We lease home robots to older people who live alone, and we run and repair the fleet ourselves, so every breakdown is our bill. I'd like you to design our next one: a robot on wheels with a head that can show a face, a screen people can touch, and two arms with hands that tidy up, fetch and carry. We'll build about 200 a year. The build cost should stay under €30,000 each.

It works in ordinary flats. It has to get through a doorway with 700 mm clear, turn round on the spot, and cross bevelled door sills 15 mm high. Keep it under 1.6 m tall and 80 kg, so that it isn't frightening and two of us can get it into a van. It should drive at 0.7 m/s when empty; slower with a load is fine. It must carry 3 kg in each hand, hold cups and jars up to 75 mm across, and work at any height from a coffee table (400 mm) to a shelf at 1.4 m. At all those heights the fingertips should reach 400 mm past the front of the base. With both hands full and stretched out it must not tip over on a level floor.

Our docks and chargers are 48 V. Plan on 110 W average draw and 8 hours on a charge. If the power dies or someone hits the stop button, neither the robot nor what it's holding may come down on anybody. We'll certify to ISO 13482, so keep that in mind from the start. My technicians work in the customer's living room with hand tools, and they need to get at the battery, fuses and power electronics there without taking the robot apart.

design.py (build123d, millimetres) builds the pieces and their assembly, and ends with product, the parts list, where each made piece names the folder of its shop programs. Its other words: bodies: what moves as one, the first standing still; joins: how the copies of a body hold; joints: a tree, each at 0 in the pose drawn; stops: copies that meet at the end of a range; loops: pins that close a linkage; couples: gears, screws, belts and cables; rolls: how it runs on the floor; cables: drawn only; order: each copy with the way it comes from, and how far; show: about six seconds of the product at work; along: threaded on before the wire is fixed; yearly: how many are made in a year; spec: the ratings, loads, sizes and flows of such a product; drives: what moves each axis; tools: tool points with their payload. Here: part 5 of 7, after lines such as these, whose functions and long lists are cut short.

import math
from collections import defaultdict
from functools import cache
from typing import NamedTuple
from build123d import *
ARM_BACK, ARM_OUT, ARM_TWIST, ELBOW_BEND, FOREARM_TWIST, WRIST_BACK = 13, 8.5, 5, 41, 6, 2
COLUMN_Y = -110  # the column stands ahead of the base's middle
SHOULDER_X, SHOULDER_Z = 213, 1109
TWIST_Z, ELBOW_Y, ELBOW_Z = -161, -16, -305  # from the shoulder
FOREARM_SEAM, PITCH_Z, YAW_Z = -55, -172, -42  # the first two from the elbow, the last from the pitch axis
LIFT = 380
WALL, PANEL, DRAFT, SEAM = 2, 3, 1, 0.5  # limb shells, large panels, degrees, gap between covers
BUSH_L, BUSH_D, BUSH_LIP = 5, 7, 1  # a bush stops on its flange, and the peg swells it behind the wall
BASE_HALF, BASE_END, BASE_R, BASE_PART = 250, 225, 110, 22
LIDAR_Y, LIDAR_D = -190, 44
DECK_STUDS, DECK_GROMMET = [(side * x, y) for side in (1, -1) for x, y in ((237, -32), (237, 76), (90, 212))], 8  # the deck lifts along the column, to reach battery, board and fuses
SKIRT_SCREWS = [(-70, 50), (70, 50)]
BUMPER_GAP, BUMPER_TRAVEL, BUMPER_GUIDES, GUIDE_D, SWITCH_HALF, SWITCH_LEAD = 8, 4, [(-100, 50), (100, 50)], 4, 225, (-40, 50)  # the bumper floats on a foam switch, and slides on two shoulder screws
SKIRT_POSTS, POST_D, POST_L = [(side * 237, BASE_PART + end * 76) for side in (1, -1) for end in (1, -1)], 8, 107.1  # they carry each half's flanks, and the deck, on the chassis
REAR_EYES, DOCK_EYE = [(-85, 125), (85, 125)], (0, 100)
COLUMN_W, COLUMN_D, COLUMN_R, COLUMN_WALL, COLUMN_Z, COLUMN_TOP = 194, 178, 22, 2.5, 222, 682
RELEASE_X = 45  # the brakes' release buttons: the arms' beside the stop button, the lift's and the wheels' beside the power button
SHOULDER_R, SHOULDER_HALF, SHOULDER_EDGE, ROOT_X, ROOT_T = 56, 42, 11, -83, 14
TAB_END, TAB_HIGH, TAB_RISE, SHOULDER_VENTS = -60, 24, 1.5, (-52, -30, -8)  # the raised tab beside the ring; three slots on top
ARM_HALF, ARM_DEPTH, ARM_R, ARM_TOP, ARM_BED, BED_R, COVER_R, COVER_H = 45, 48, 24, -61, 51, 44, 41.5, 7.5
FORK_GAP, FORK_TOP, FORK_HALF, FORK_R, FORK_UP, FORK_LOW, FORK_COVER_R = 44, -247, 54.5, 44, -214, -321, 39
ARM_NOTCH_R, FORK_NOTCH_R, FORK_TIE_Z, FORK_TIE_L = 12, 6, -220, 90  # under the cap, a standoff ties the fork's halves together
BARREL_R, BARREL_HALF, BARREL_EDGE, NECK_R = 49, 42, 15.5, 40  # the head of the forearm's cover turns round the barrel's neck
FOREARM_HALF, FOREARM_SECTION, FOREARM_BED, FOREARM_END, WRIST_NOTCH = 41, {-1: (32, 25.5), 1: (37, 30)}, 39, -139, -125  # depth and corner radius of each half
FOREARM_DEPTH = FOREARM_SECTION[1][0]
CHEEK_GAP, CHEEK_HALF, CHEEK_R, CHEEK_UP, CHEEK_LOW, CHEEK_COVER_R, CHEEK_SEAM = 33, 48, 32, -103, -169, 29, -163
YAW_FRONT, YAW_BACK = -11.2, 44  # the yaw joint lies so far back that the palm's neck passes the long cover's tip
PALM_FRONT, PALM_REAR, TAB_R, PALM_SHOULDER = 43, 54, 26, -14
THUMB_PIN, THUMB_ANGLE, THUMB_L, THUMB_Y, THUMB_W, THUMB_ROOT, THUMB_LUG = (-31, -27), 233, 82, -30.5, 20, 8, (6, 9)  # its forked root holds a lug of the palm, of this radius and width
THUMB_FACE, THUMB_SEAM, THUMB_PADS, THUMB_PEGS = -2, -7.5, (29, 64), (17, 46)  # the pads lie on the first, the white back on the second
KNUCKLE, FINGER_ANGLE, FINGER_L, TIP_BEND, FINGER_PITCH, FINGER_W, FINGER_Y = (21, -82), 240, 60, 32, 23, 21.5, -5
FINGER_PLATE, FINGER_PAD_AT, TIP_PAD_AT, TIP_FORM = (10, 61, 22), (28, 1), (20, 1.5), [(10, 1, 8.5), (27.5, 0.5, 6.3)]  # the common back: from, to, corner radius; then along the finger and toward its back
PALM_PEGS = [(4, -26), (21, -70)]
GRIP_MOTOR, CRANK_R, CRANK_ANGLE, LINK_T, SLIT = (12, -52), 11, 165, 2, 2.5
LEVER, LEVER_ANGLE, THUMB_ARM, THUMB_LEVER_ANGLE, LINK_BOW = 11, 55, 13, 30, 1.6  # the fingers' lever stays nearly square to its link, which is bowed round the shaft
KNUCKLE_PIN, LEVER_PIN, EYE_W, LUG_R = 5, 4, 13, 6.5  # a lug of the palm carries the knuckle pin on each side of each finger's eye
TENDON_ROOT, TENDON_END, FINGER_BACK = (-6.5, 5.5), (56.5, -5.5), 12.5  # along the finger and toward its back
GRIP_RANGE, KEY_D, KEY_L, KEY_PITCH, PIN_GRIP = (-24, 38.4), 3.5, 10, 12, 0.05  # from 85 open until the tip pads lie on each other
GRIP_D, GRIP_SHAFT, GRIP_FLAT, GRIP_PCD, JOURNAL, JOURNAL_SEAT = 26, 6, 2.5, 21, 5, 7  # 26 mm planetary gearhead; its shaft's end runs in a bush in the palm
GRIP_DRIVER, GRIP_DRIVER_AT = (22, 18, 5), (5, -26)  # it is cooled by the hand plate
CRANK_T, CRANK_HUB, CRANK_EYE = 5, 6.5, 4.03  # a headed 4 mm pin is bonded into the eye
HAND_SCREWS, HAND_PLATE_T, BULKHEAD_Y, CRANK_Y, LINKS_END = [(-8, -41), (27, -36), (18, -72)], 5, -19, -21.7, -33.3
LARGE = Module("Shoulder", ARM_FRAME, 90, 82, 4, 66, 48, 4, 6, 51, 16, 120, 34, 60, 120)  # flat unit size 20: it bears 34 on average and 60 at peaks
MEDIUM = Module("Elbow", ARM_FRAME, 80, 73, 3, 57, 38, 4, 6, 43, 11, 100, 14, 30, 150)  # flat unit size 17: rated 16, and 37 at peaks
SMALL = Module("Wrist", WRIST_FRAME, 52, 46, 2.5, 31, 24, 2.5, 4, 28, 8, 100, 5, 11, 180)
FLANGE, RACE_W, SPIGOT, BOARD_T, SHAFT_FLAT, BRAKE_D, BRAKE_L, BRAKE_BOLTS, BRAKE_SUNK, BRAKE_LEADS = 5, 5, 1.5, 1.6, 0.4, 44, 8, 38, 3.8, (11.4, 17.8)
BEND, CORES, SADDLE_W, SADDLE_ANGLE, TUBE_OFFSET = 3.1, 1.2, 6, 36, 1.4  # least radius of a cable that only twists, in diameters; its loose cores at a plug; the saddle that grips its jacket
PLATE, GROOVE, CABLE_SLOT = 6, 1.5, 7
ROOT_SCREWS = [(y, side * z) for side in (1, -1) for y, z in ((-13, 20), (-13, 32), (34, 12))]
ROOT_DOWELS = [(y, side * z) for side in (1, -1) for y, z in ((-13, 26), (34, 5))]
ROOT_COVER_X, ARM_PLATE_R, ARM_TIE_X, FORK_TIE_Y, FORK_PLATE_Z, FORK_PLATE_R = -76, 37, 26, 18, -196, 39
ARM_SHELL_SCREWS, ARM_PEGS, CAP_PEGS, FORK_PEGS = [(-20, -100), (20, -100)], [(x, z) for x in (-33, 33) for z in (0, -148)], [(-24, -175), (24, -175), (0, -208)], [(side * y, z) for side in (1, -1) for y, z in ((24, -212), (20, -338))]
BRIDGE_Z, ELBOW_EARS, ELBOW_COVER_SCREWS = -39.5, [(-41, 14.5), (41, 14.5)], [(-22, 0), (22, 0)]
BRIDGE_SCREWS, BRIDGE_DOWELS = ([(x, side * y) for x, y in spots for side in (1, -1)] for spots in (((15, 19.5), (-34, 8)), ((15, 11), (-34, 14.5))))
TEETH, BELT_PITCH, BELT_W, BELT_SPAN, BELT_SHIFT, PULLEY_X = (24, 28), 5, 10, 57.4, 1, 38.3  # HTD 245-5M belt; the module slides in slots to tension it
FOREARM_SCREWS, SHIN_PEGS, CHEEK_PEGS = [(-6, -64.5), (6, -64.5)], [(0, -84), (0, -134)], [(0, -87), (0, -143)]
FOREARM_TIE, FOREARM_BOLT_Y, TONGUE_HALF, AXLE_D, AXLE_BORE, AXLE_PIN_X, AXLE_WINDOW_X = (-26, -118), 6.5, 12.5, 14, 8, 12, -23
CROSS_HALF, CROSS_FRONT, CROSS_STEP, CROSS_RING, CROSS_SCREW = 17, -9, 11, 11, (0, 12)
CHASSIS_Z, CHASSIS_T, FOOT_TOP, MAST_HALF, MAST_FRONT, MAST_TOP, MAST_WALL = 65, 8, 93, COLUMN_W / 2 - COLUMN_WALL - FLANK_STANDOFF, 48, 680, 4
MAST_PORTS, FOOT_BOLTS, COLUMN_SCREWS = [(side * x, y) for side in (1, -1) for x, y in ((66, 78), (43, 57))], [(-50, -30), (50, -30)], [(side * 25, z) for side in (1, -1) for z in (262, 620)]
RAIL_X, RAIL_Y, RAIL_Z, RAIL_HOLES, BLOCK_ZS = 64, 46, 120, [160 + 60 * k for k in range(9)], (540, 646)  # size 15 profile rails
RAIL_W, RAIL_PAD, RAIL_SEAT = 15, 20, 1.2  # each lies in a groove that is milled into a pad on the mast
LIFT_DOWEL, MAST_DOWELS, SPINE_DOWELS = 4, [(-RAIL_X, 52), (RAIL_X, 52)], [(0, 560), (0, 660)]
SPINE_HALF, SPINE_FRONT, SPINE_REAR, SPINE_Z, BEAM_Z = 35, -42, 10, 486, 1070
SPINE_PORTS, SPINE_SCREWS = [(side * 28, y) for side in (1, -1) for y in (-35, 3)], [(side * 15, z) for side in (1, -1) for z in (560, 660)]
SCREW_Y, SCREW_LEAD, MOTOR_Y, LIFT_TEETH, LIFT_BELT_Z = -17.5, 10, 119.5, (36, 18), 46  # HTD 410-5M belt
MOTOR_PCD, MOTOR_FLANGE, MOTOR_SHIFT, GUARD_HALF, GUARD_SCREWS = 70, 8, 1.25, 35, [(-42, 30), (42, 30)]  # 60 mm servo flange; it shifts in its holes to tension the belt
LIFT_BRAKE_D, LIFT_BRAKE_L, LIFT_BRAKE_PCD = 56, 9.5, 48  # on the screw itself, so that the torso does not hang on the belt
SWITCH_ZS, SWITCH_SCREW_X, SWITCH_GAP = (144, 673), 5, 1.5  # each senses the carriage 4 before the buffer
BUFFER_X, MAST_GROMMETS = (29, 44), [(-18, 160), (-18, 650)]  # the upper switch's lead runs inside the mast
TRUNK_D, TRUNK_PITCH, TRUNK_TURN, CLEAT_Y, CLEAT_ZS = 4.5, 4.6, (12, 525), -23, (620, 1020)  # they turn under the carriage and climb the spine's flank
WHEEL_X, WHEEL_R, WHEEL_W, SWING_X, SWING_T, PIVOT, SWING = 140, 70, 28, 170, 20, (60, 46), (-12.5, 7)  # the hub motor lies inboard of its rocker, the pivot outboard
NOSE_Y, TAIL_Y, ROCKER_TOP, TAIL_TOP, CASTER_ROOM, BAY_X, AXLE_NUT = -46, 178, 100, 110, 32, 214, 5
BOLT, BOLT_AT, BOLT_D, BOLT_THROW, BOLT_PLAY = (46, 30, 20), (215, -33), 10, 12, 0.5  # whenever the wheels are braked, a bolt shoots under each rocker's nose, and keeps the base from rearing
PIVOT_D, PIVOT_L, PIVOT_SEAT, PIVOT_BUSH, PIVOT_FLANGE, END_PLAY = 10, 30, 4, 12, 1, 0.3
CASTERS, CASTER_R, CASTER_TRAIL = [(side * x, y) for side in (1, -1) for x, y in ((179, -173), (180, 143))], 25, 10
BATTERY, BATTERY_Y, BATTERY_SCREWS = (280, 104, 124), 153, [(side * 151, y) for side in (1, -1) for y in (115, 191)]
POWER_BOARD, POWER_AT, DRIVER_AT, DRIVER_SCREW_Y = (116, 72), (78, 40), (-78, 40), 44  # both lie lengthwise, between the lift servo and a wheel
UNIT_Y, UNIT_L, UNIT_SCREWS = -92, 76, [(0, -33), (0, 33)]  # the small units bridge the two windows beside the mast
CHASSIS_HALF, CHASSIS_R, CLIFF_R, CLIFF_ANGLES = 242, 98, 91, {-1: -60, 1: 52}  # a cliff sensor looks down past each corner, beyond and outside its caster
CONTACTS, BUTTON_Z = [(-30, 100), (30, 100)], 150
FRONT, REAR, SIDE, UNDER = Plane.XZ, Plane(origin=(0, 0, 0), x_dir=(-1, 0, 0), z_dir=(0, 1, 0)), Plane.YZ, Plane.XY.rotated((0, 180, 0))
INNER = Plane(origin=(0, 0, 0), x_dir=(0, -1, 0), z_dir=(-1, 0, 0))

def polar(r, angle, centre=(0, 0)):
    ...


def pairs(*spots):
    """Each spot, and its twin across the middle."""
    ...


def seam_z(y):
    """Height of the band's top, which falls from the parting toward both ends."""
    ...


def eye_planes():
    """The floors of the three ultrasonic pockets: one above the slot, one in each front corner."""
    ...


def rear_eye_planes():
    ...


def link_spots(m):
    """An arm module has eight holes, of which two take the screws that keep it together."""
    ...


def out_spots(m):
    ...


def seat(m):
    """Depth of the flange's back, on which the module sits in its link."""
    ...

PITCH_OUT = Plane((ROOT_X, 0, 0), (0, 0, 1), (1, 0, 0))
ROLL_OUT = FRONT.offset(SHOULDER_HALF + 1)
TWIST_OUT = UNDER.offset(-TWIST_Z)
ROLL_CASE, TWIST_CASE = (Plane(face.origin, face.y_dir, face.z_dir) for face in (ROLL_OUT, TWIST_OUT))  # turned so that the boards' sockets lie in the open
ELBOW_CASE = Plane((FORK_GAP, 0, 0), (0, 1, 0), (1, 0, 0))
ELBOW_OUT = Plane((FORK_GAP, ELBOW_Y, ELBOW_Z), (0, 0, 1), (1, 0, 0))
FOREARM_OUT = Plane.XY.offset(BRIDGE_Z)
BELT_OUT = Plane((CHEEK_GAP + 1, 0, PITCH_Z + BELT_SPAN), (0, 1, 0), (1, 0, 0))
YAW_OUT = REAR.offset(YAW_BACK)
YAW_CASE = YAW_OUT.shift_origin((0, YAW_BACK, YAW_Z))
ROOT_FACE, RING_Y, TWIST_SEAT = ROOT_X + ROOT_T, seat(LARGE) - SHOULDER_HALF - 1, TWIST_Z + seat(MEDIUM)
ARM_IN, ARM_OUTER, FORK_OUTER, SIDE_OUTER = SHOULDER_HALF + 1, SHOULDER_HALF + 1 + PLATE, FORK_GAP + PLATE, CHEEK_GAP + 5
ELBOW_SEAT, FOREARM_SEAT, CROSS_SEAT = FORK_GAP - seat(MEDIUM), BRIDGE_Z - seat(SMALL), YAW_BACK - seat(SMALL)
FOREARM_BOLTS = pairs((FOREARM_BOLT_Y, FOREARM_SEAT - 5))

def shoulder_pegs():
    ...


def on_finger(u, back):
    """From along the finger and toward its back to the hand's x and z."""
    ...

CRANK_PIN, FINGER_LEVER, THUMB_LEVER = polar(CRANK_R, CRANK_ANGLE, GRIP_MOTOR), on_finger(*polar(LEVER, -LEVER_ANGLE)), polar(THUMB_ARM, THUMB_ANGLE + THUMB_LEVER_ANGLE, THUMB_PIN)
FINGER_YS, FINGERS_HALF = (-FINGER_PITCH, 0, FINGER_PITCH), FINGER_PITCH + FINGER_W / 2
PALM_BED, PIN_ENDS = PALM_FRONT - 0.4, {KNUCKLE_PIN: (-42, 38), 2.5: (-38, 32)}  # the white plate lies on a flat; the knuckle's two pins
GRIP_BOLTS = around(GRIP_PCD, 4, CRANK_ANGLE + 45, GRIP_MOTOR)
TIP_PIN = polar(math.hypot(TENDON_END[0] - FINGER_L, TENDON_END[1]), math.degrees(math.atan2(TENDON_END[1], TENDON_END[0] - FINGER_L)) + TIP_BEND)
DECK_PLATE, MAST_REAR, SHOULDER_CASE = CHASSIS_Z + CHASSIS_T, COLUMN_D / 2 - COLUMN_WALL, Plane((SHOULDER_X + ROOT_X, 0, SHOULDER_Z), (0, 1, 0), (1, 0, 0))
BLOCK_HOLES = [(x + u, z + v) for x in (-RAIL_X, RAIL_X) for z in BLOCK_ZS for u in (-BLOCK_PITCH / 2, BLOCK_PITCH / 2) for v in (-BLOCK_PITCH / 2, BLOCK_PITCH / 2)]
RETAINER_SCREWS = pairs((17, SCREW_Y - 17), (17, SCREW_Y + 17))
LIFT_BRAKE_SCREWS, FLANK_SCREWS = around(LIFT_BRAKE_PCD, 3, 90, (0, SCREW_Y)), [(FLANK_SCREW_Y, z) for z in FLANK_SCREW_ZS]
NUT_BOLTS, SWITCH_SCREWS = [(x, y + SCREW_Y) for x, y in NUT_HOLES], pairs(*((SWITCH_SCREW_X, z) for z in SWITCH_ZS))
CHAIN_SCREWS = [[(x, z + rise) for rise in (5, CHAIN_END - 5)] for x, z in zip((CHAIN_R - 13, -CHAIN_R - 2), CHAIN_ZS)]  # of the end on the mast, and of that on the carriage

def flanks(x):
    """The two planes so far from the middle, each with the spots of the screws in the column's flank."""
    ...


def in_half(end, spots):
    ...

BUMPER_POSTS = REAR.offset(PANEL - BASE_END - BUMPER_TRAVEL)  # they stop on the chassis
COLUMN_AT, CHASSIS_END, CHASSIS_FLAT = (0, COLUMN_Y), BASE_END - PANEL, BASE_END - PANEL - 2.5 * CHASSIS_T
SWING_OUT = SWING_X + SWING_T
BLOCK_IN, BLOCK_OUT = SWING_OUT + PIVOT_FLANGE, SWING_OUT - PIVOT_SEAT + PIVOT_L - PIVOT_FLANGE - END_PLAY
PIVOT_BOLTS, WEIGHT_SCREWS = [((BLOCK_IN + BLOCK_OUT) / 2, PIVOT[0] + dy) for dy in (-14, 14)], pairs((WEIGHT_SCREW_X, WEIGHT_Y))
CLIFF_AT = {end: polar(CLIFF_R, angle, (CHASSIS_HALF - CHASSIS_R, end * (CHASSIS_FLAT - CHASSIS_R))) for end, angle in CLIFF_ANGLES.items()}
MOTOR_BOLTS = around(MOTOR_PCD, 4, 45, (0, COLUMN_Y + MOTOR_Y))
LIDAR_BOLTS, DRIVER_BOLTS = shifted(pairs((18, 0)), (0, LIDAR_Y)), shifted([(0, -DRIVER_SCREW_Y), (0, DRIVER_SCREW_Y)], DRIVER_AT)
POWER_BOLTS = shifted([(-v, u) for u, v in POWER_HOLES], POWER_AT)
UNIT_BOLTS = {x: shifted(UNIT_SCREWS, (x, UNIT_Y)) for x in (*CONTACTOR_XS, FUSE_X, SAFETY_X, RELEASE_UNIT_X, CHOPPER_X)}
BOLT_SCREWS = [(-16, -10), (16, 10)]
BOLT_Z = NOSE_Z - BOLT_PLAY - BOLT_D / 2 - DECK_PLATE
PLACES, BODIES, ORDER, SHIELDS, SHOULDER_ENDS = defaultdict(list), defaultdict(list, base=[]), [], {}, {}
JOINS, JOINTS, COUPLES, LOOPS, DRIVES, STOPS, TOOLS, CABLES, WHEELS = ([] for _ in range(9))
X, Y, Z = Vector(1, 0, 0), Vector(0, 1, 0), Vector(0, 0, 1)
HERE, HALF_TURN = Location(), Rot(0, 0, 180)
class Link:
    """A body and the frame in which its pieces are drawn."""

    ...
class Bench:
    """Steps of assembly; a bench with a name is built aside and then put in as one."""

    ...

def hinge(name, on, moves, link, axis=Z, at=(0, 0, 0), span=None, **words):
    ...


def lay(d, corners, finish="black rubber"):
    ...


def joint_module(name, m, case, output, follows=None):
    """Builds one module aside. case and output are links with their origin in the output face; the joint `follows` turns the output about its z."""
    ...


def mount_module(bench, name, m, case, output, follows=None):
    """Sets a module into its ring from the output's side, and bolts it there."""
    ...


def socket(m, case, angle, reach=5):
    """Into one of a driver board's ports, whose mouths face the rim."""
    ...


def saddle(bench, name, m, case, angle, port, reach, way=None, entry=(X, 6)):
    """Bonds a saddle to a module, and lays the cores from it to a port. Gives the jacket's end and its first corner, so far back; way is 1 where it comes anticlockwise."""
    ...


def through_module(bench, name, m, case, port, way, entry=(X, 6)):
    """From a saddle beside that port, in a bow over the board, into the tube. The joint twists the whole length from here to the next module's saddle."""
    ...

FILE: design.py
def build_hand(bench, tag, side, wrist, hand):
    """side 1 is the left hand; the right one is its mirror."""
    label, flip = tag.capitalize(), HERE if side > 0 else HALF_TURN
    spot = lambda p, y=0: (side * p[0], y, p[1])
    aimed = lambda body, p, angle, y=0: hand.at(Pos(*spot(p, y)) * flip * Rot(0, -angle, 0), f"{tag} {body}")
    flat = lambda body, y: hand.at(Pos(0, y, 0) * flip * FRONT.offset(-LINK_T / 2).location, f"{tag} {body}")
    plate, pocket = bench.fit(hand, f"{label} hand plate", Y, 15), YAW_BACK + HAND_PLATE_T / 2
    bench.each(hand, "Cap screw M2.5x8", YAW_OUT.offset(2.5), out_spots(SMALL))
    bench.fit(hand, "Gripper driver", Y, 15, REAR.offset(pocket).shift_origin(spot(GRIP_DRIVER_AT, pocket)), glue=plate)
    grip = Bench(tag + " gripper")
    palm = grip.fit(hand, f"{label} palm")
    facing = lambda y, angle: Plane(spot(GRIP_MOTOR, y), (side * math.cos(math.radians(angle)), 0, math.sin(math.radians(angle))), (0, -1, 0))
    drive, crank = hand.at(facing(BULKHEAD_Y + 3, CRANK_ANGLE + 45)), hand.at(facing(CRANK_Y, CRANK_ANGLE), tag + " crank")
    grip.fit(hand, "Journal bush", -Y, 15, facing(LINKS_END - 6, 0), press=palm)
    lever = crank.at(HERE if side > 0 else Pos(0, 0, CRANK_T) * Rot(180, 0, 0))
    arm = lever.copy("Crank")
    grip.step([arm], hand, (-side * 0.97, 0, 0.25), 60)
    motor = [drive.copy("Gripper gearmotor"), crank.copy("Gripper gearmotor shaft")]
    grip.step(motor, hand, Y, 95)
    grip.each(hand, "Cap screw M2.5x8", FRONT.offset(-BULKHEAD_Y), [(side * x, z) for x, z in GRIP_BOLTS], 35)
    grip.each(lever, "Set screw M2.5x4", REAR.offset(GRIP_FLAT + 4), [(0, CRANK_T / 2)], 45)
    # fingers
    fingers, digit, front = aimed("fingers", KNUCKLE, FINGER_ANGLE, FINGER_Y), Bench(tag + " fingers"), FINGER_Y - FINGER_PITCH
    bone, close = digit.fit(fingers, "Fingers"), Y * side
    hinge(fingers.body, hand.body, fingers.body, hand, close, spot(KNUCKLE, FINGER_Y))
    for k, y in enumerate((FINGER_Y + dy for dy in FINGER_YS), 1):
        tips, end = aimed(f"fingertip {k}", on_finger(FINGER_L, 0), FINGER_ANGLE - TIP_BEND, y), Bench(f"{tag} fingertip {k}")
        tendon = aimed(f"tip link {k}", KNUCKLE, FINGER_ANGLE, y)
        tip = end.fit(tips, "Fingertip")
        end.fit(tips, "Tip pad", -Z, 10, Pos(TIP_PAD_AT[0], 0, TIP_PAD_AT[1]), snap=tip)
        end.fit(tendon, "Tip link", -X, 20, FRONT.offset(-LINK_T / 2))
        end.each(tips, "Knurled pin 2.5x12", FRONT.offset(-6), [TIP_PIN], press=tip)
        hinge(tips.body, fingers.body, tips.body, tips, Y)
        hinge(tendon.body, hand.body, tendon.body, hand, close, spot(on_finger(*TENDON_ROOT), y))
        LOOPS.append({"between": [tendon.body, tips.body], "at": hand.point(*spot(on_finger(*TENDON_END), y)), "axis": hand.way(Y)})
        digit.take(end, fingers, -Z, 30)
    digit.each(fingers, "Knurled pin 3x65", FRONT.offset(-32.5), [(FINGER_L, 0)], press=bone)
    pull = flat("finger link", front)
    digit.fit(pull, "Finger link", Y, 40)
    digit.each(fingers, "Knurled pin 4x12", FRONT.offset(side * FINGER_PITCH - 6), [polar(LEVER, -LEVER_ANGLE)], 13, press=bone)
    for y in FINGER_YS:
        digit.fit(fingers, "Finger pad", -Z, 10, Pos(FINGER_PAD_AT[0], y, FINGER_PAD_AT[1]), snap=bone)
    digit.fit(fingers, "Finger cover", Z, 10, glue=bone)
    grip.take(digit, hand, (side * 0.07, 0, -1), 60)
    grip.each(hand, "Knurled pin 5x80", FRONT.offset(-PIN_ENDS[KNUCKLE_PIN][1]), [spot(KNUCKLE)[::2]], press=palm)
    grip.each(hand, "Knurled pin 2.5x70", FRONT.offset(-PIN_ENDS[2.5][1]), [spot(on_finger(*TENDON_ROOT))[::2]], press=palm)
    # thumb
    thumb, push, digit = aimed("thumb", THUMB_PIN, THUMB_ANGLE, THUMB_Y), flat("thumb link", THUMB_Y), Bench(tag + " thumb")
    bone = digit.fit(thumb, "Thumb")
    digit.fit(push, "Thumb link", X, 20)
    digit.each(thumb, "Knurled pin 3x10", FRONT.offset(-5), [polar(THUMB_ARM, THUMB_LEVER_ANGLE)], press=bone)
    for piece, u in zip(("Thumb pad", "Tip pad"), THUMB_PADS):
        digit.fit(thumb, piece, Z, 10, Pos(u, 0, THUMB_FACE) * Rot(180, 0, 0), snap=bone)
    digit.fit(thumb, "Thumb cover", -Z, 10, glue=bone)
    grip.take(digit, hand, (-side * 0.97, 0, 0.22), 60)
    grip.each(hand.at(HERE, thumb.body), "Knurled pin 4x20", FRONT.offset(-THUMB_Y - THUMB_W / 2), [spot(THUMB_PIN)[::2]], press=bone)
    grip.each(crank, "Crank pin", Plane.XY, [(CRANK_R, 0)], 30, glue=arm)
    grip.cover(hand, f"{label} palm cover", FRONT.offset(PALM_BED - BUSH_LIP), [spot(p)[::2] for p in PALM_PEGS], palm)
    bench.take(grip, hand, -Y, 90)
    bench.fit(hand, f"{label} palm back", Y, 20)
    bench.each(hand, "Tapping screw 2.9x16", REAR.offset(PALM_REAR - 3), [(-side * x, z) for x, z in HAND_SCREWS])
    hinge(tag + " grip", hand.body, crank.body, hand, close, spot(GRIP_MOTOR), GRIP_RANGE)
    for link, on, p, y in ((thumb, hand, THUMB_PIN, THUMB_Y), (pull, crank, CRANK_PIN, front), (push, crank, CRANK_PIN, THUMB_Y)):
        hinge(link.body, on.body, link.body, hand, close, spot(p, y))
    for a, b, p, y in ((pull, fingers, FINGER_LEVER, front), (push, thumb, THUMB_LEVER, THUMB_Y)):
        LOOPS.append({"between": [a.body, b.body], "at": hand.point(*spot(p, y)), "axis": hand.way(Y)})
    DRIVES.append({"joint": tag + " grip", "by": motor, "rated": 4, "peak": 5, "speed": 60, "brake": True})  # 43 N or more at the tips, which the brake keeps without power; 620 N at most in the finger link, and 10 MPa in the knuckle's lugs
    TOOLS.append({"on": palm, "at": hand.point(-side * 30, 0, -100), "payload_kg": 3})
    way = lambda z: hand.via(spot((GRIP_MOTOR[0] * z / GRIP_MOTOR[1], z), pocket + 3))
    lay(3, way(GRIP_DRIVER_AT[1] - GRIP_DRIVER[1] / 2) + way(GRIP_MOTOR[1] + GRIP_D / 2 - 0.5))
    return way(0) + way(GRIP_DRIVER_AT[1] + GRIP_DRIVER[1] / 2)

def build_forearm(tag, side, fork, elbow):
    """Everything below the elbow's axis, built aside."""
    forearm = elbow.at(Rot(0, 0, side * FOREARM_TWIST), tag + " forearm")
    wrist = forearm.at(Pos(0, 0, PITCH_Z) * Rot(WRIST_BACK, 0, 0), tag + " wrist")
    hand, pulley = wrist.at(Pos(0, 0, YAW_Z), tag + " hand"), forearm.at(BELT_OUT, tag + " wrist pulley")
    twist, pitch, yaw, bend = forearm.at(FOREARM_OUT).at(Rot(0, 0, 90)), forearm.at(BELT_OUT), wrist.at(YAW_CASE), elbow.at(ELBOW_CASE)
    bench = Bench(tag + " lower arm")
    bench.fit(forearm, "Forearm ring")
    mount_module(bench, tag + " forearm twist", SMALL, twist, elbow.at(FOREARM_OUT), (tag + " forearm twist", -1))
    from_elbow = through_module(bench, tag + " forearm twist", SMALL, twist, 0, -1)
    side_plate = Bench(tag + " belt side")
    plate = side_plate.fit(forearm, "Belt plate")
    side_plate.take(joint_module(tag + " wrist pitch", SMALL, pitch, pulley, (pulley.body, 1)), pitch, -Z, 20)
    side_plate.each(pitch, "Cap screw M2.5x25", Plane.XY.offset(SIDE_OUTER - CHEEK_GAP - 3.5), link_spots(SMALL))  # slackened from outside, under the cheek cover, to tension the belt
    side_plate.each(pitch, "Nut M2.5", UNDER.offset(seat(SMALL)), link_spots(SMALL), 30)
    to_yaw = saddle(side_plate, tag + " wrist pitch", SMALL, pitch, 15, -12, 14)
    rings = side_plate.bearing("F6801", forearm.at(Pos(0, 0, PITCH_Z) * SIDE.offset(CHEEK_GAP).location), wrist.body, -Z, seat=plate)
    bench.take(side_plate, forearm, X, 70)
    bench.each(forearm, "Flat screw M4x12", SIDE.offset(SIDE_OUTER), FOREARM_BOLTS)
    cross = Bench(tag + " wrist")
    cross.fit(wrist, "Wrist cross")
    axle = cross.fit(wrist, "Wrist axle", X, 80, Plane((0, 0, 0), (0, 0, 1), (1, 0, 0)))
    cross.fit(wrist, "Axle liner", -X, 10, INNER.offset(SIDE_OUTER - 3), press=axle)
    cross.each(wrist, "Pin 3x24", Plane.XY.offset(-10), [(AXLE_PIN_X, 0)], 35, press=axle)
    cross.fit(wrist, "Cable bush", -Z, 10, UNDER.offset(AXLE_D / 2).location * Pos(-AXLE_WINDOW_X, 0), press=axle)
    mount_module(cross, tag + " wrist yaw", SMALL, yaw, hand.at(YAW_OUT))
    from_pitch, to_hand = saddle(cross, tag + " wrist yaw", SMALL, yaw, 15, -12, 9), through_module(cross, tag + " wrist yaw", SMALL, yaw, 180, 1)
    for piece, face, way in (("Wrist shell front", FRONT.offset(-CROSS_FRONT), -Y), ("Wrist shell rear", REAR.offset(CROSS_STEP), Y)):
        cross.fit(wrist, piece, way, 55)
        cross.each(wrist, "Button screw M3x8", face.offset(WALL), [CROSS_SCREW], 30)
    bench.take(cross, forearm, -X, 80)
    side_plate = Bench(tag + " cable side")
    plate = side_plate.fit(forearm, "Cable plate", place=HALF_TURN)
    side_plate.bearing("F6801", forearm.at(Pos(0, 0, PITCH_Z) * INNER.offset(CHEEK_GAP).location), wrist.body, -Z, seat=plate, shaft=axle)
    bench.take(side_plate, forearm, -X, 20)
    JOINS.append([rings[1], axle, "press"])
    bench.each(forearm, "Flat screw M4x12", INNER.offset(SIDE_OUTER), FOREARM_BOLTS)
    driven = bench.fit(wrist, "Wrist pulley", X, 20, Plane((PULLEY_X, 0, 0), (0, 0, -1), (1, 0, 0)))
    bench.each(wrist, "Pin 3x30", UNDER.offset(-14), [(-PULLEY_X - 5.5, 0)], 40, press=axle)
    belt = bench.fit(forearm, "Wrist belt", X, 20, Pos(0, 0, PITCH_Z))
    driver = bench.fit(pulley, "Drive pulley", Z, 20)
    bench.each(pulley, "Cap screw M2.5x10", Plane.XY.offset(5), out_spots(SMALL), 25)
    shell = bench.fit(forearm, "Forearm shell front", -Y, 60)
    bench.each(forearm, "Flat screw M3x8", FRONT.offset(FOREARM_BED), FOREARM_SCREWS)
    bench.fit(forearm, "Forearm shell rear", Y, 60, HALF_TURN)
    bench.each(forearm, "Button screw M3x8", REAR.offset(FOREARM_DEPTH), FOREARM_SCREWS[:1])
    bench.each(forearm, "Tapping screw 2.9x9.5", REAR.offset(WALL), [(-FOREARM_TIE[0], FOREARM_TIE[1])], 50)
    for half, bed in ((forearm, f"Belt plate-{len(PLACES['Belt plate'])}"), (forearm.at(HALF_TURN), plate)):
        bench.cover(half, "Cheek cover", SIDE.offset(SIDE_OUTER), CHEEK_PEGS, bed, 25)
    gripper = build_hand(bench, tag, side, wrist, hand)
    # the elbow barrel
    frame = Bench(tag + " elbow frame")
    bridge = frame.fit(elbow, "Elbow bridge")
    frame.each(elbow, "Pin 2.5x10", FOREARM_OUT.offset(1), BRIDGE_DOWELS, press=bridge)
    frame.fit(elbow, "Elbow ring", Z, 20)
    frame.fit(elbow, "Elbow idler", Z, 20)
    frame.each(elbow, "Cap screw M3x10", UNDER.offset(-BRIDGE_Z - 3), [(-x, y) for x, y in BRIDGE_SCREWS])
    bench.take(frame, elbow, Z, 20)
    bench.each(elbow, "Cap screw M2.5x8", FOREARM_OUT.offset(PLATE - 2.5), out_spots(SMALL))
    mount_module(bench, tag + " elbow", MEDIUM, bend, fork.at(ELBOW_OUT))
    from_fork, to_forearm = through_module(bench, tag + " elbow", MEDIUM, bend, 0, -1), saddle(bench, tag + " elbow", MEDIUM, bend, 190, 160, 11)
    bench.fit(elbow, "Elbow shell outer", X, 60)
    bench.each(elbow, "Tapping screw 2.9x13", INNER.offset(PLATE - ELBOW_SEAT), ELBOW_EARS)
    bench.fit(elbow, "Elbow shell inner", -X, 60, HALF_TURN)
    bench.each(elbow, "Button screw M3x8", INNER.offset(BARREL_HALF - 2), ELBOW_COVER_SCREWS)
    bench.cover(forearm, "Forearm cover", FRONT.offset(FOREARM_BED), SHIN_PEGS, shell, 25)
    hinge(tag + " forearm twist", elbow.body, forearm.body, elbow, Z, (0, 0, BRIDGE_Z), (-150 - side * FOREARM_TWIST, 150 - side * FOREARM_TWIST))
    hinge(tag + " wrist pitch", forearm.body, wrist.body, wrist, X, span=(-50 - WRIST_BACK, 70 - WRIST_BACK))
    hinge(pulley.body, forearm.body, pulley.body, pulley)
    hinge(tag + " wrist yaw", wrist.body, hand.body, hand, Y, (0, YAW_BACK - 1, 0), (-45, 45))
    COUPLES.append({"follows": pulley.body, "drive": tag + " wrist pitch", "between": [driver, driven], "belt": belt})
    lay(3, to_forearm + elbow.via((-22, -20, -31.6), (0, 0, -31.6)) + from_elbow[::-1])
    lay(CORES, socket(SMALL, twist, 180)[::-1] + socket(SMALL, pitch, 180))
    lay(3, to_yaw + forearm.via((-44, 2, -109), (-44, 9, -143)) + wrist.via((-44, 0, 0), (AXLE_WINDOW_X + 0.6, 0, 2), (AXLE_WINDOW_X + 0.6, 0, -15)) + from_pitch[::-1])
    lay(3, to_hand + gripper)
    return bench, from_fork


def build_arm(bench, tag, side, torso):
    """Both arms have the same pieces within; the right shoulder's frame is the left one's, turned over."""
    over = HERE if side > 0 else Rot(0, 180, 0)
    shoulder = torso.at(Pos(side * SHOULDER_X, 0, SHOULDER_Z) * Rot(ARM_BACK, 0, 0), tag + " shoulder")
    upper = shoulder.at(Rot(0, -side * ARM_OUT, 0), tag + " upper arm")
    fork = upper.at(Rot(0, 0, -side * ARM_TWIST), tag + " fork")
    elbow = fork.at(Pos(0, ELBOW_Y, ELBOW_Z) * Rot(-ELBOW_BEND, 0, 0), tag + " elbow")
    core, roll, twist = shoulder.at(over), shoulder.at(over).at(ROLL_CASE), upper.at(TWIST_CASE)
    frame = Bench(tag + " shoulder frame")
    root = frame.fit(core, "Shoulder root")
    frame.each(core, "Pin 2.5x10", SIDE.offset(ROOT_FACE - 5), ROOT_DOWELS, press=root)
    frame.fit(core, "Shoulder ring", X, 20)
    idler = frame.fit(core, "Shoulder idler", X, 20)
    frame.each(core, "Cap screw M4x16", INNER.offset(-ROOT_X - 6), [(-y, z) for y, z in ROOT_SCREWS])
    bench.take(frame, core, X, 20)
    bench.each(core, "Cap screw M4x16", PITCH_OUT.offset(ROOT_T - 6), out_spots(LARGE))
    mount_module(bench, tag + " shoulder roll", LARGE, roll, upper.at(ROLL_OUT), (tag + " shoulder roll", side))
    from_pitch, to_twist = saddle(bench, tag + " shoulder roll", LARGE, roll, 22, 0, 14), through_module(bench, tag + " shoulder roll", LARGE, roll, 180, -1)
    for piece, turn in (("Shoulder shell mirrored", -side), ("Shoulder shell", side)):
        half, pegged = shoulder.at(HERE if turn > 0 else HALF_TURN), piece == "Shoulder shell"
        name = bench.fit(half, piece, -Y, 60, press=bushes if pegged else [])
        bench.each(half, "Flat screw M3x10", FRONT.offset(SHOULDER_HALF + TAB_RISE), [(turn * side * ROOT_COVER_X, 0)])
        bushes = [] if pegged else bench.each(half, "Peg bush", REAR.offset(-BUSH_LIP), shoulder_pegs(), 20, press=name)
    bench.fit(upper, "Arm plate front", -Y, 15)
    bench.each(upper, "Cap screw M4x12", FRONT.offset(ARM_OUTER), out_spots(LARGE))
    bench.fit(upper, "Twist ring", Y, 20)
    bench.each(upper, "Cap screw M5x14", FRONT.offset(ARM_OUTER), pairs((ARM_TIE_X, TWIST_SEAT + 4)))
    rear = Bench(tag + " arm rear")
    plate = rear.fit(upper, "Arm plate rear", place=HALF_TURN)
    rear.bearing("6803", upper.at(REAR.offset(ARM_IN)), shoulder.body, -Z, seat=plate, shaft=idler)
    bench.take(rear, upper, Y, 20)
    bench.each(upper, "Cap screw M5x14", REAR.offset(ARM_OUTER), pairs((ARM_TIE_X, TWIST_SEAT + 4)))
    mount_module(bench, tag + " arm twist", MEDIUM, twist, fork.at(TWIST_OUT))
    between_plates = ((0.8, 0.6, 0), 70)
    from_roll, to_elbow = saddle(bench, tag + " arm twist", MEDIUM, twist, 214, 180, 21.5, 1, between_plates), through_module(bench, tag + " arm twist", MEDIUM, twist, 0, -1, between_plates)
    bench.fit(fork, "Fork head", -Z, 15)
    bench.each(fork, "Cap screw M4x12", TWIST_OUT.offset(PLATE), out_spots(MEDIUM), 50)
    cheeks = [bench.fit(fork, "Fork cheek driven", X, 15)]
    bench.each(fork, "Cap screw M5x16", SIDE.offset(FORK_OUTER), pairs((FORK_TIE_Y, FORK_PLATE_Z)))
    lower, from_fork = build_forearm(tag, side, fork, elbow)
    bench.take(lower, fork, -X, 15)
    bench.each(fork, "Flat screw M4x12", ELBOW_OUT.offset(PLATE), out_spots(MEDIUM))
    second = Bench(tag + " idler cheek")
    cheeks.append(second.fit(fork, "Fork cheek idler"))
    second.bearing("6803", fork.at(Pos(0, ELBOW_Y, ELBOW_Z) * INNER.offset(FORK_GAP).location), elbow.body, -Z, seat=cheeks[1], shaft=f"Elbow idler-{len(PLACES['Elbow idler'])}")
    bench.take(second, fork, -X, 15)
    bench.each(fork, "Cap screw M5x16", INNER.offset(FORK_OUTER), pairs((FORK_TIE_Y, FORK_PLATE_Z)))
    for link, shell, cover, screws, pegs, way in ((fork, "Fork shell", "Fork cap", [(0, FORK_PLATE_Z)], CAP_PEGS, [(0, -30, 0), (0, -45, 40)]), (upper, "Upper arm shell", "Upper arm cover", ARM_SHELL_SCREWS, ARM_PEGS, -Y)):
        for half in (link, link.at(HALF_TURN)):
            name = bench.fit(half, shell, way, 60)
            bench.each(half, "Button screw M3x8", FRONT.offset(ARM_BED), screws)
            if half is fork:
                bench.fit(fork, "Fork standoff", Y, 80, FRONT.shift_origin((0, 0, FORK_TIE_Z)).offset(-FORK_TIE_L / 2))
            if link is fork:
                bench.each(half, "Flat screw M3x12", FRONT.offset(ARM_BED), [(0, FORK_TIE_Z)])
            bench.cover(half, cover, FRONT.offset(ARM_BED), pegs, name)
    for half, cheek in zip((fork, fork.at(HALF_TURN)), cheeks):
        bench.cover(half, "Fork cover", SIDE.offset(FORK_OUTER), FORK_PEGS, cheek, 20)
    hinge(tag + " shoulder pitch", torso.body, shoulder.body, core, X * side, (ROOT_X, 0, 0), (-170 - ARM_BACK, 170 - ARM_BACK))
    hinge(tag + " shoulder roll", shoulder.body, upper.body, shoulder, -Y * side, (0, -ARM_IN, 0), (-10 - ARM_OUT, 120 - ARM_OUT))
    hinge(tag + " arm twist", upper.body, fork.body, twist, Z, span=(-150 - side * ARM_TWIST, 150 - side * ARM_TWIST))
    hinge(tag + " elbow", fork.body, elbow.body, elbow, -X, (FORK_GAP, 0, 0), (-20 - ELBOW_BEND, 110 - ELBOW_BEND))  # the fork's front ends the bend
    lay(4, SHOULDER_ENDS[tag][1] + core.via((-52, 0, 0)) + from_pitch[::-1])
    lay(4, to_twist + upper.via((0, -49, 0), (0, -48, -48)) + from_roll[::-1])
    lay(4, to_elbow + fork.via((0, 0, -203), (48.5, *polar(76, 60, (ELBOW_Y, ELBOW_Z))), (48.5, ELBOW_Y, ELBOW_Z)) + from_fork[::-1])


def caster(bench, link, k):
    """A swivel caster, put in from below."""
    stem = link.at(Pos(*CASTERS[k - 1], 0))
    fork, wheel = stem.at(HERE, f"caster {k}"), stem.at(Pos(0, CASTER_TRAIL, CASTER_R) * SIDE.location, f"caster wheel {k}")
    parts = [stem.copy("Caster stem"), fork.copy("Caster fork"), wheel.copy("Caster wheel")]
    bench.step(parts, link, -Z, 25)
    hinge(fork.body, link.body, fork.body, stem, Z, (0, 0, CHASSIS_Z - 6))
    hinge(wheel.body, fork.body, wheel.body, wheel)
    WHEELS.append([wheel.body, parts[2]])


def cliff_sensor(base, side, end):
    x, y = CLIFF_AT[end]
    return base.at(Pos(side * x, y, DECK_PLATE) * Rot(0, 0, 90 + side * (CLIFF_ANGLES[end] - 90)))


def build_base(bench):
    base, top, under = Link("base"), Plane.XY.offset(DECK_PLATE), UNDER.offset(-CHASSIS_Z)
    chassis = bench.fit(base, "Chassis")
    bench.fit(base, "Counterweight", -Z, 40)
    bench.each(base, "Flat screw M8x20", top, WEIGHT_SCREWS)
    for tag, side, front in (("left", 1, 1), ("right", -1, 3)):
        arm, shift = base.at(HERE, tag + " wheel arm"), Pos(0 if side > 0 else -2 * SWING_X - SWING_T, 0, 0)
        outward = lambda x, y, z, way=side: Plane((side * x, y, z), (0, way, 0), (way, 0, 0))
        caster(bench, base, front)
        bench.each(base, "Lock nut M10", top, [CASTERS[front - 1]], 20)
        bearing, unit, hub = Bench(tag + " pivot"), Bench(tag + " wheel unit"), arm.at(outward(SWING_X, BASE_PART, WHEEL_R, -side))
        block = bearing.fit(base, "Pivot block", place=Pos(0 if side > 0 else -BLOCK_IN - BLOCK_OUT, 0, 0))
        for x, way in ((BLOCK_OUT, side), (BLOCK_IN, -side)):
            bearing.fit(base, "Pivot bush", X * way, 15, outward(x, *PIVOT, way), press=block)
        lever = unit.fit(arm, "Wheel arm", place=shift)
        motor = [hub.copy("Hub motor axle"), hub.at(HERE, tag + " wheel").copy("Hub motor wheel")]
        unit.step(motor, hub, Z, 35)
        unit.each(hub, "Axle nut", UNDER.offset(SWING_T), [(0, 0)], 20)
        clip = arm.at(Pos(side * (SWING_X + SWING_T / 2), PIVOT[0], ROCKER_TOP) * Rot(0, 0, 90 - 90 * side))
        unit.fit(clip, "Cable clip", Z, 15)
        unit.each(clip, "Cap screw M3x10", Plane.XY.offset(5), [(0, 0)])
        bench.take(unit, base, Z, 90)
        bench.take(bearing, base, -Z, 40)
        bench.each(base, "Cap screw M6x20", top, [(side * x, y) for x, y in PIVOT_BOLTS])
        bench.fit(arm, "Pivot screw", X * side, 50, outward(SWING_OUT - PIVOT_SEAT, *PIVOT))
        hinge(tag + " suspension", "base", arm.body, base, X, (side * (BLOCK_IN + BLOCK_OUT) / 2, *PIVOT), SWING, holds_by="load")
        hinge(tag + " wheel", arm.body, tag + " wheel", base, X, (side * WHEEL_X, BASE_PART, WHEEL_R))
        caster(bench, arm, front + 1)
        STOPS.extend({"joint": tag + " suspension", "at": at, "between": [lever, chassis]} for at in SWING)
        DRIVES.append({"joint": tag + " wheel", "by": motor, "rated": 5, "peak": 15, "speed": 650, "brake": True})
        WHEELS.append([tag + " wheel", motor[1]])
        lock = base.at(Pos(side * BOLT_AT[0], BOLT_AT[1], DECK_PLATE) * Rot(0, 0, 90 + 90 * side))
        bolt = [lock.copy("Rocker bolt"), lock.at(HERE, tag + " bolt").copy("Rocker bolt pin")]
        bench.step(bolt, base, Z, 40)
        bench.each(lock, "Cap screw M4x10", Plane.XY.offset(4), BOLT_SCREWS, 40)
        JOINTS.append({"name": tag + " bolt", "type": "slide", "on": "base", "moves": tag + " bolt", "at": lock.point(0, 0, BOLT_Z), "axis": lock.way(X), "range": [0, BOLT_THROW], "holds_by": bolt})
        for end in CLIFF_AT:
            bench.fit(cliff_sensor(base, side, end), "Cliff sensor", Z, 20)
            bench.each(cliff_sensor(base, side, end), "Cap screw M3x10", Plane.XY.offset(4), [(0, 0)], 25)
    bench.fit(base, "Battery", Z, 20, Pos(0, BATTERY_Y, DECK_PLATE))
    bench.each(base, "Cap screw M6x12", top.offset(4), BATTERY_SCREWS)
    units = zip(("Contactor", "Contactor", "Main fuse", "Safety controller", "Brake release unit", "Braking chopper"), UNIT_BOLTS.items())
    for piece, at, screws in [("Wheel driver", DRIVER_AT, DRIVER_BOLTS), *((piece, (x, UNIT_Y), screws) for piece, (x, screws) in units)]:
        bench.fit(base, piece, Z, 20, Pos(*at, DECK_PLATE))
        bench.each(base, "Cap screw M4x10", top.offset(4), screws, 60)
    bench.each(base, "Board spacer", top, POWER_BOLTS, 10)
    bench.fit(base, "Power board", Z, 20, Pos(*POWER_AT, DECK_PLATE + 6) * Rot(0, 0, 90))
    bench.each(base, "Cap screw M3x12", top.offset(6 + BOARD_T), POWER_BOLTS)
    bench.fit(base, "Lidar", Z, 20, Pos(0, LIDAR_Y, DECK_PLATE))
    bench.each(base, "Cap screw M4x14", under, LIDAR_BOLTS)
    return base


def close_base(bench, base):
    """Each half of the skirt slides on by itself, and the deck snaps onto both."""
    lip = lambda y: UNDER.offset(PANEL - seam_z(y))
    for end, name in ((1, "Skirt rear"), (-1, "Skirt front")):
        half = Bench(name.lower())
        skirt = half.fit(base, name)
        for x, y in in_half(end, DECK_STUDS):
            half.each(base, "Deck grommet", lip(y), [(-x, y)], 10, press=skirt)
        half.step([base.copy("Skirt post", Pos(*spot, DECK_PLATE)) for spot in in_half(end, SKIRT_POSTS)], base, -Z, 150)
        half.each(base, "Button screw M4x10", Plane.XY.offset(DECK_PLATE + POST_L + PANEL + 0.05), in_half(end, SKIRT_POSTS))
        if end > 0:
            half.panel_part(base, "Charging contact", "Panel nut M16", REAR.offset(BASE_END), CONTACTS)
            half.panel_part(base, "Dock receiver", "Panel nut M16", REAR.offset(BASE_END), [DOCK_EYE])
            for piece, x in (("Freewheel button", -RELEASE_X), ("Power button", 0), ("Release button", RELEASE_X)):
                half.panel_part(base, piece, "Panel nut M19", REAR.offset(BASE_END), [(x, BUTTON_Z)])
            half.fit(base, "Wheel cover", -X, 15, glue=skirt)
            half.fit(base, "Wheel cover", X, 15, Pos(0, 2 * BASE_PART, 0) * HALF_TURN, glue=skirt)
        for plane in eye_planes() if end < 0 else rear_eye_planes():
            half.fit(base, "Ultrasonic sensor", -plane.z_dir, 15, plane, glue=skirt)
        bench.take(half, base, Y * end, 280)
    bench.each(base, "Cap screw M4x16", UNDER.offset(-CHASSIS_Z), SKIRT_POSTS)
    for face in (REAR, FRONT):
        bench.each(base, "Button screw M4x10", face.offset(BASE_END), SKIRT_SCREWS)
    front, lid, bumper, foam = Bench("bumper"), Bench("deck"), base.at(HERE, "bumper"), bench.fit(base, "Bumper switch", -Y, 60, glue=skirt)
    strip = front.fit(bumper, "Bumper")
    front.each(bumper, "Insert M3", BUMPER_POSTS, BUMPER_GUIDES, 10, press=strip)
    bench.take(front, base, -Y, 120)
    guides = bench.each(bumper, "Bumper screw", BUMPER_POSTS, BUMPER_GUIDES, 20)
    JOINTS.append({"name": "bumper", "type": "slide", "on": "base", "moves": "bumper", "at": [0, CHASSIS_T / 2 - CHASSIS_END, BUMPER_GUIDES[0][1]], "axis": [0, 1, 0], "range": [0, BUMPER_TRAVEL], "holds_by": [foam, strip]})
    STOPS.extend({"joint": "bumper", "at": at, "between": [copy, "Chassis-1"]} for at, copy in ((0, guides[0]), (BUMPER_TRAVEL, strip)))
    lid.fit(base, "Deck")
    for k, (x, y) in enumerate(in_half(1, DECK_STUDS) + in_half(-1, DECK_STUDS), 1):
        lid.each(base, "Ball stud", lip(y).offset(-PANEL), [(-x, y)], 15, snap=f"Deck grommet-{k}")
    bench.take(lid, base, Z, 900)

def build_lift(bench, base):
    column, under = base.at(Pos(0, COLUMN_Y, 0)), UNDER.offset(-CHASSIS_Z)
    torso, screw, motor = column.at(HERE, "torso"), column.at(Pos(0, SCREW_Y, 0), "ball screw"), column.at(Pos(0, MOTOR_Y, 0), "lift motor")
    foot = bench.fit(column, "Mast foot", Z, 20)
    bench.each(column, "Cap screw M8x20", under, FOOT_BOLTS)
    bench.each(column, "Pin 4x28", Plane.XY.offset(DECK_PLATE), MAST_DOWELS, press=foot)
    rings = bench.bearing("3201", column.at(Pos(0, SCREW_Y, FOOT_TOP - 16)), screw.body, seat=foot)
    bench.fit(column, "Bearing retainer", Z, 10)
    bench.each(column, "Flat screw M3x8", Plane.XY.offset(FOOT_TOP + 2), RETAINER_SCREWS)
    mast = Bench("mast")
    post = mast.fit(column, "Mast")
    mast.each(column, "Mast grommet", FRONT.offset(-MAST_FRONT), MAST_GROMMETS, 12, press=post)
    for plane, spots in flanks(MAST_HALF):
        mast.each(column, "Column standoff", plane, spots, 15)
    mast.step([column.copy("Profile rail", Pos(x, RAIL_Y, 0)) for x in (-RAIL_X, RAIL_X)], column, -Y, 20)
    mast.each(column, "Cap screw M4x16", FRONT.offset(RAIL_W - 5.3 - RAIL_Y), pairs(*((RAIL_X, z) for z in RAIL_HOLES)))
    mast.step([torso.copy("Rail block", Pos(x, RAIL_Y, z)) for x in (-RAIL_X, RAIL_X) for z in BLOCK_ZS], column, Z, 200)
    mast.each(column, "Limit switch", FRONT.offset(-MAST_FRONT), [(0, z) for z in SWITCH_ZS], 20)
    mast.each(column, "Cap screw M3x8", FRONT.offset(4 - MAST_FRONT), SWITCH_SCREWS, 40)
    mast.step([column.copy("Energy chain"), torso.copy("Energy chain end")], column, -Y, 40)
    mast.each(column, "Cap screw M3x8", FRONT.offset(4 - MAST_FRONT), CHAIN_SCREWS[0], 40)
    bench.take(mast, column, Z, 30)
    bench.each(column, "Cap screw M8x45", under, MAST_PORTS)
    for x in (-BUFFER_X[0], BUFFER_X[0]):
        bench.fit(column, "Buffer", Z, 10, Pos(x, SCREW_Y, FOOT_TOP) * Rot(180, 0, 0), glue=foot)
    slide = Bench("carriage")
    parts = [screw.copy("Ball screw"), torso.copy("Ball nut", Pos(0, SCREW_Y, SPINE_Z))]
    slide.step(parts, column, Z, 0)
    slide.fit(torso, "Nut plate", -Z, 460)
    slide.each(torso, "Cap screw M5x16", Plane.XY.offset(SPINE_Z + 10), NUT_BOLTS, 90)
    spine = slide.fit(torso, "Spine", Z, 90)
    slide.each(torso, "Cap screw M6x20", UNDER.offset(4 - SPINE_Z), SPINE_PORTS)
    slide.each(torso, "Pin 4x12", REAR.offset(SPINE_REAR - 5), SPINE_DOWELS, press=spine)
    carriage = slide.fit(torso, "Carriage", Y, 20)
    slide.each(torso, "Flat screw M6x16", REAR.offset(SPINE_REAR + 8), SPINE_SCREWS)
    bench.take(slide, column, Z, 650)
    JOINS.append([rings[1], parts[0], "press"])
    bench.each(torso, "Cap screw M4x12", FRONT.offset(-SPINE_REAR), BLOCK_HOLES)
    bench.each(torso, "Cap screw M3x12", FRONT.offset(-SPINE_REAR), CHAIN_SCREWS[1])
    for z in CLEAT_ZS:
        cleat = torso.at(Plane((-SPINE_HALF, CLEAT_Y, z), (0, 1, 0), (-1, 0, 0)))
        bench.fit(cleat, "Cable cleat", Z, 15)
        bench.each(cleat, "Cap screw M3x8", Plane.XY.offset(5), [(0, 0)])
    cap = Bench("mast cap")
    plate = cap.fit(column, "Mast cap")
    buffers = [cap.fit(column, "Buffer", -Z, 10, Pos(x, 17, MAST_TOP), glue=plate) for x in (-BUFFER_X[1], BUFFER_X[1])]
    bench.take(cap, column, Y, 90)
    bench.each(column, "Flat screw M8x20", Plane.XY.offset(MAST_TOP + PLATE), MAST_PORTS[1::2])
    drive, below = Bench("lift drive"), under.offset(1.2)
    servo = [column.copy("Lift servo", Pos(0, MOTOR_Y, DECK_PLATE)), motor.copy("Lift servo shaft")]
    drive.step(servo, column, Z, 0)
    drive.fit(motor, "Motor key", X, 10, press=servo[1])
    small = drive.fit(motor, "Motor pulley", -Z, 30, Pos(0, 0, LIFT_BELT_Z))
    drive.each(motor, "Set screw M4x6", INNER.offset(13), [(0, LIFT_BELT_Z + 20)])
    bench.take(drive, column, Z, 140)
    bench.each(base, "Cap screw M5x25", Plane.XY.offset(DECK_PLATE + MOTOR_FLANGE), MOTOR_BOLTS, 150)
    bench.each(base, "Wide washer M5", under, MOTOR_BOLTS, 15)
    bench.each(base, "Lock nut M5", below, MOTOR_BOLTS, 15)
    bench.fit(screw, "Screw key", [(5, 0, 0), (0, 0, -45)], press=parts[0])
    bench.step([column.copy("Lift brake magnet", Pos(0, SCREW_Y, 0)), screw.copy("Lift brake disc")], column, -Z, 50)
    bench.each(column, "Flat screw M3x16", UNDER.offset(LIFT_BRAKE_L - DECK_PLATE), LIFT_BRAKE_SCREWS)
    large = bench.fit(screw, "Lift pulley", -Z, 45, Pos(0, 0, LIFT_BELT_Z))
    bench.fit(screw, "Ball screw lock nut", -Z, 15, Pos(0, 0, LIFT_BELT_Z - 8))
    belt = column.copy("Lift belt")
    bench.steps.append({"put": [belt], "in_place": "wound"})  # the endless belt goes on with the large pulley, and the servo is drawn back to tension it
    bench.fit(column, "Belt guard", -Z, 40)
    bench.each(column, "Cap screw M4x10", under.offset(PANEL), GUARD_SCREWS, 40)
    JOINTS.append({"name": "lift", "type": "slide", "on": "base", "moves": "torso", "at": column.point(RAIL_X, 30, BLOCK_ZS[0]), "axis": [0, 0, 1], "range": [-LIFT, 0], "after": {"left elbow": 50, "right elbow": 50}})  # the hands are raised clear of the base
    hinge(screw.body, "base", screw.body, screw, Z, (0, 0, FOOT_TOP - 8))
    hinge(motor.body, "base", motor.body, motor, Z, (0, 0, DECK_PLATE))
    COUPLES.extend([{"follows": screw.body, "drive": "lift", "ratio": -360 / SCREW_LEAD, "between": parts, "unit": True}, {"follows": motor.body, "drive": screw.body, "between": [small, large], "belt": belt}])
    STOPS.extend([{"joint": "lift", "at": 0, "between": [carriage, buffers[0]]}, {"joint": "lift", "at": -LIFT, "between": ["Nut plate-1", "Buffer-1"]}])
    DRIVES.append({"joint": "lift", "by": servo, "rated": 500, "peak": 900, "speed": 80, "brake": True})
    close_base(bench, base)
    sleeve = Bench("column")
    tube = sleeve.fit(column, "Column")
    for half in (column, column.at(HALF_TURN)):
        sleeve.fit(half, "Column groove", -X, 15, glue=tube)
    bench.take(sleeve, column, Z, 900)
    for plane, spots in [(REAR.offset(COLUMN_D / 2), COLUMN_SCREWS), *flanks(COLUMN_W / 2)]:
        bench.each(column, "Flat screw M3x8", plane, spots)
    return torso


def servo(bench, name, case, output, way, rated, peak, speed):
    parts = [case.copy("Neck servo"), output.copy("Neck servo output")]
    bench.step(parts, case, way, 15)
    DRIVES.append({"joint": name, "by": parts, "rated": rated, "peak": peak, "speed": speed, "brake": False})
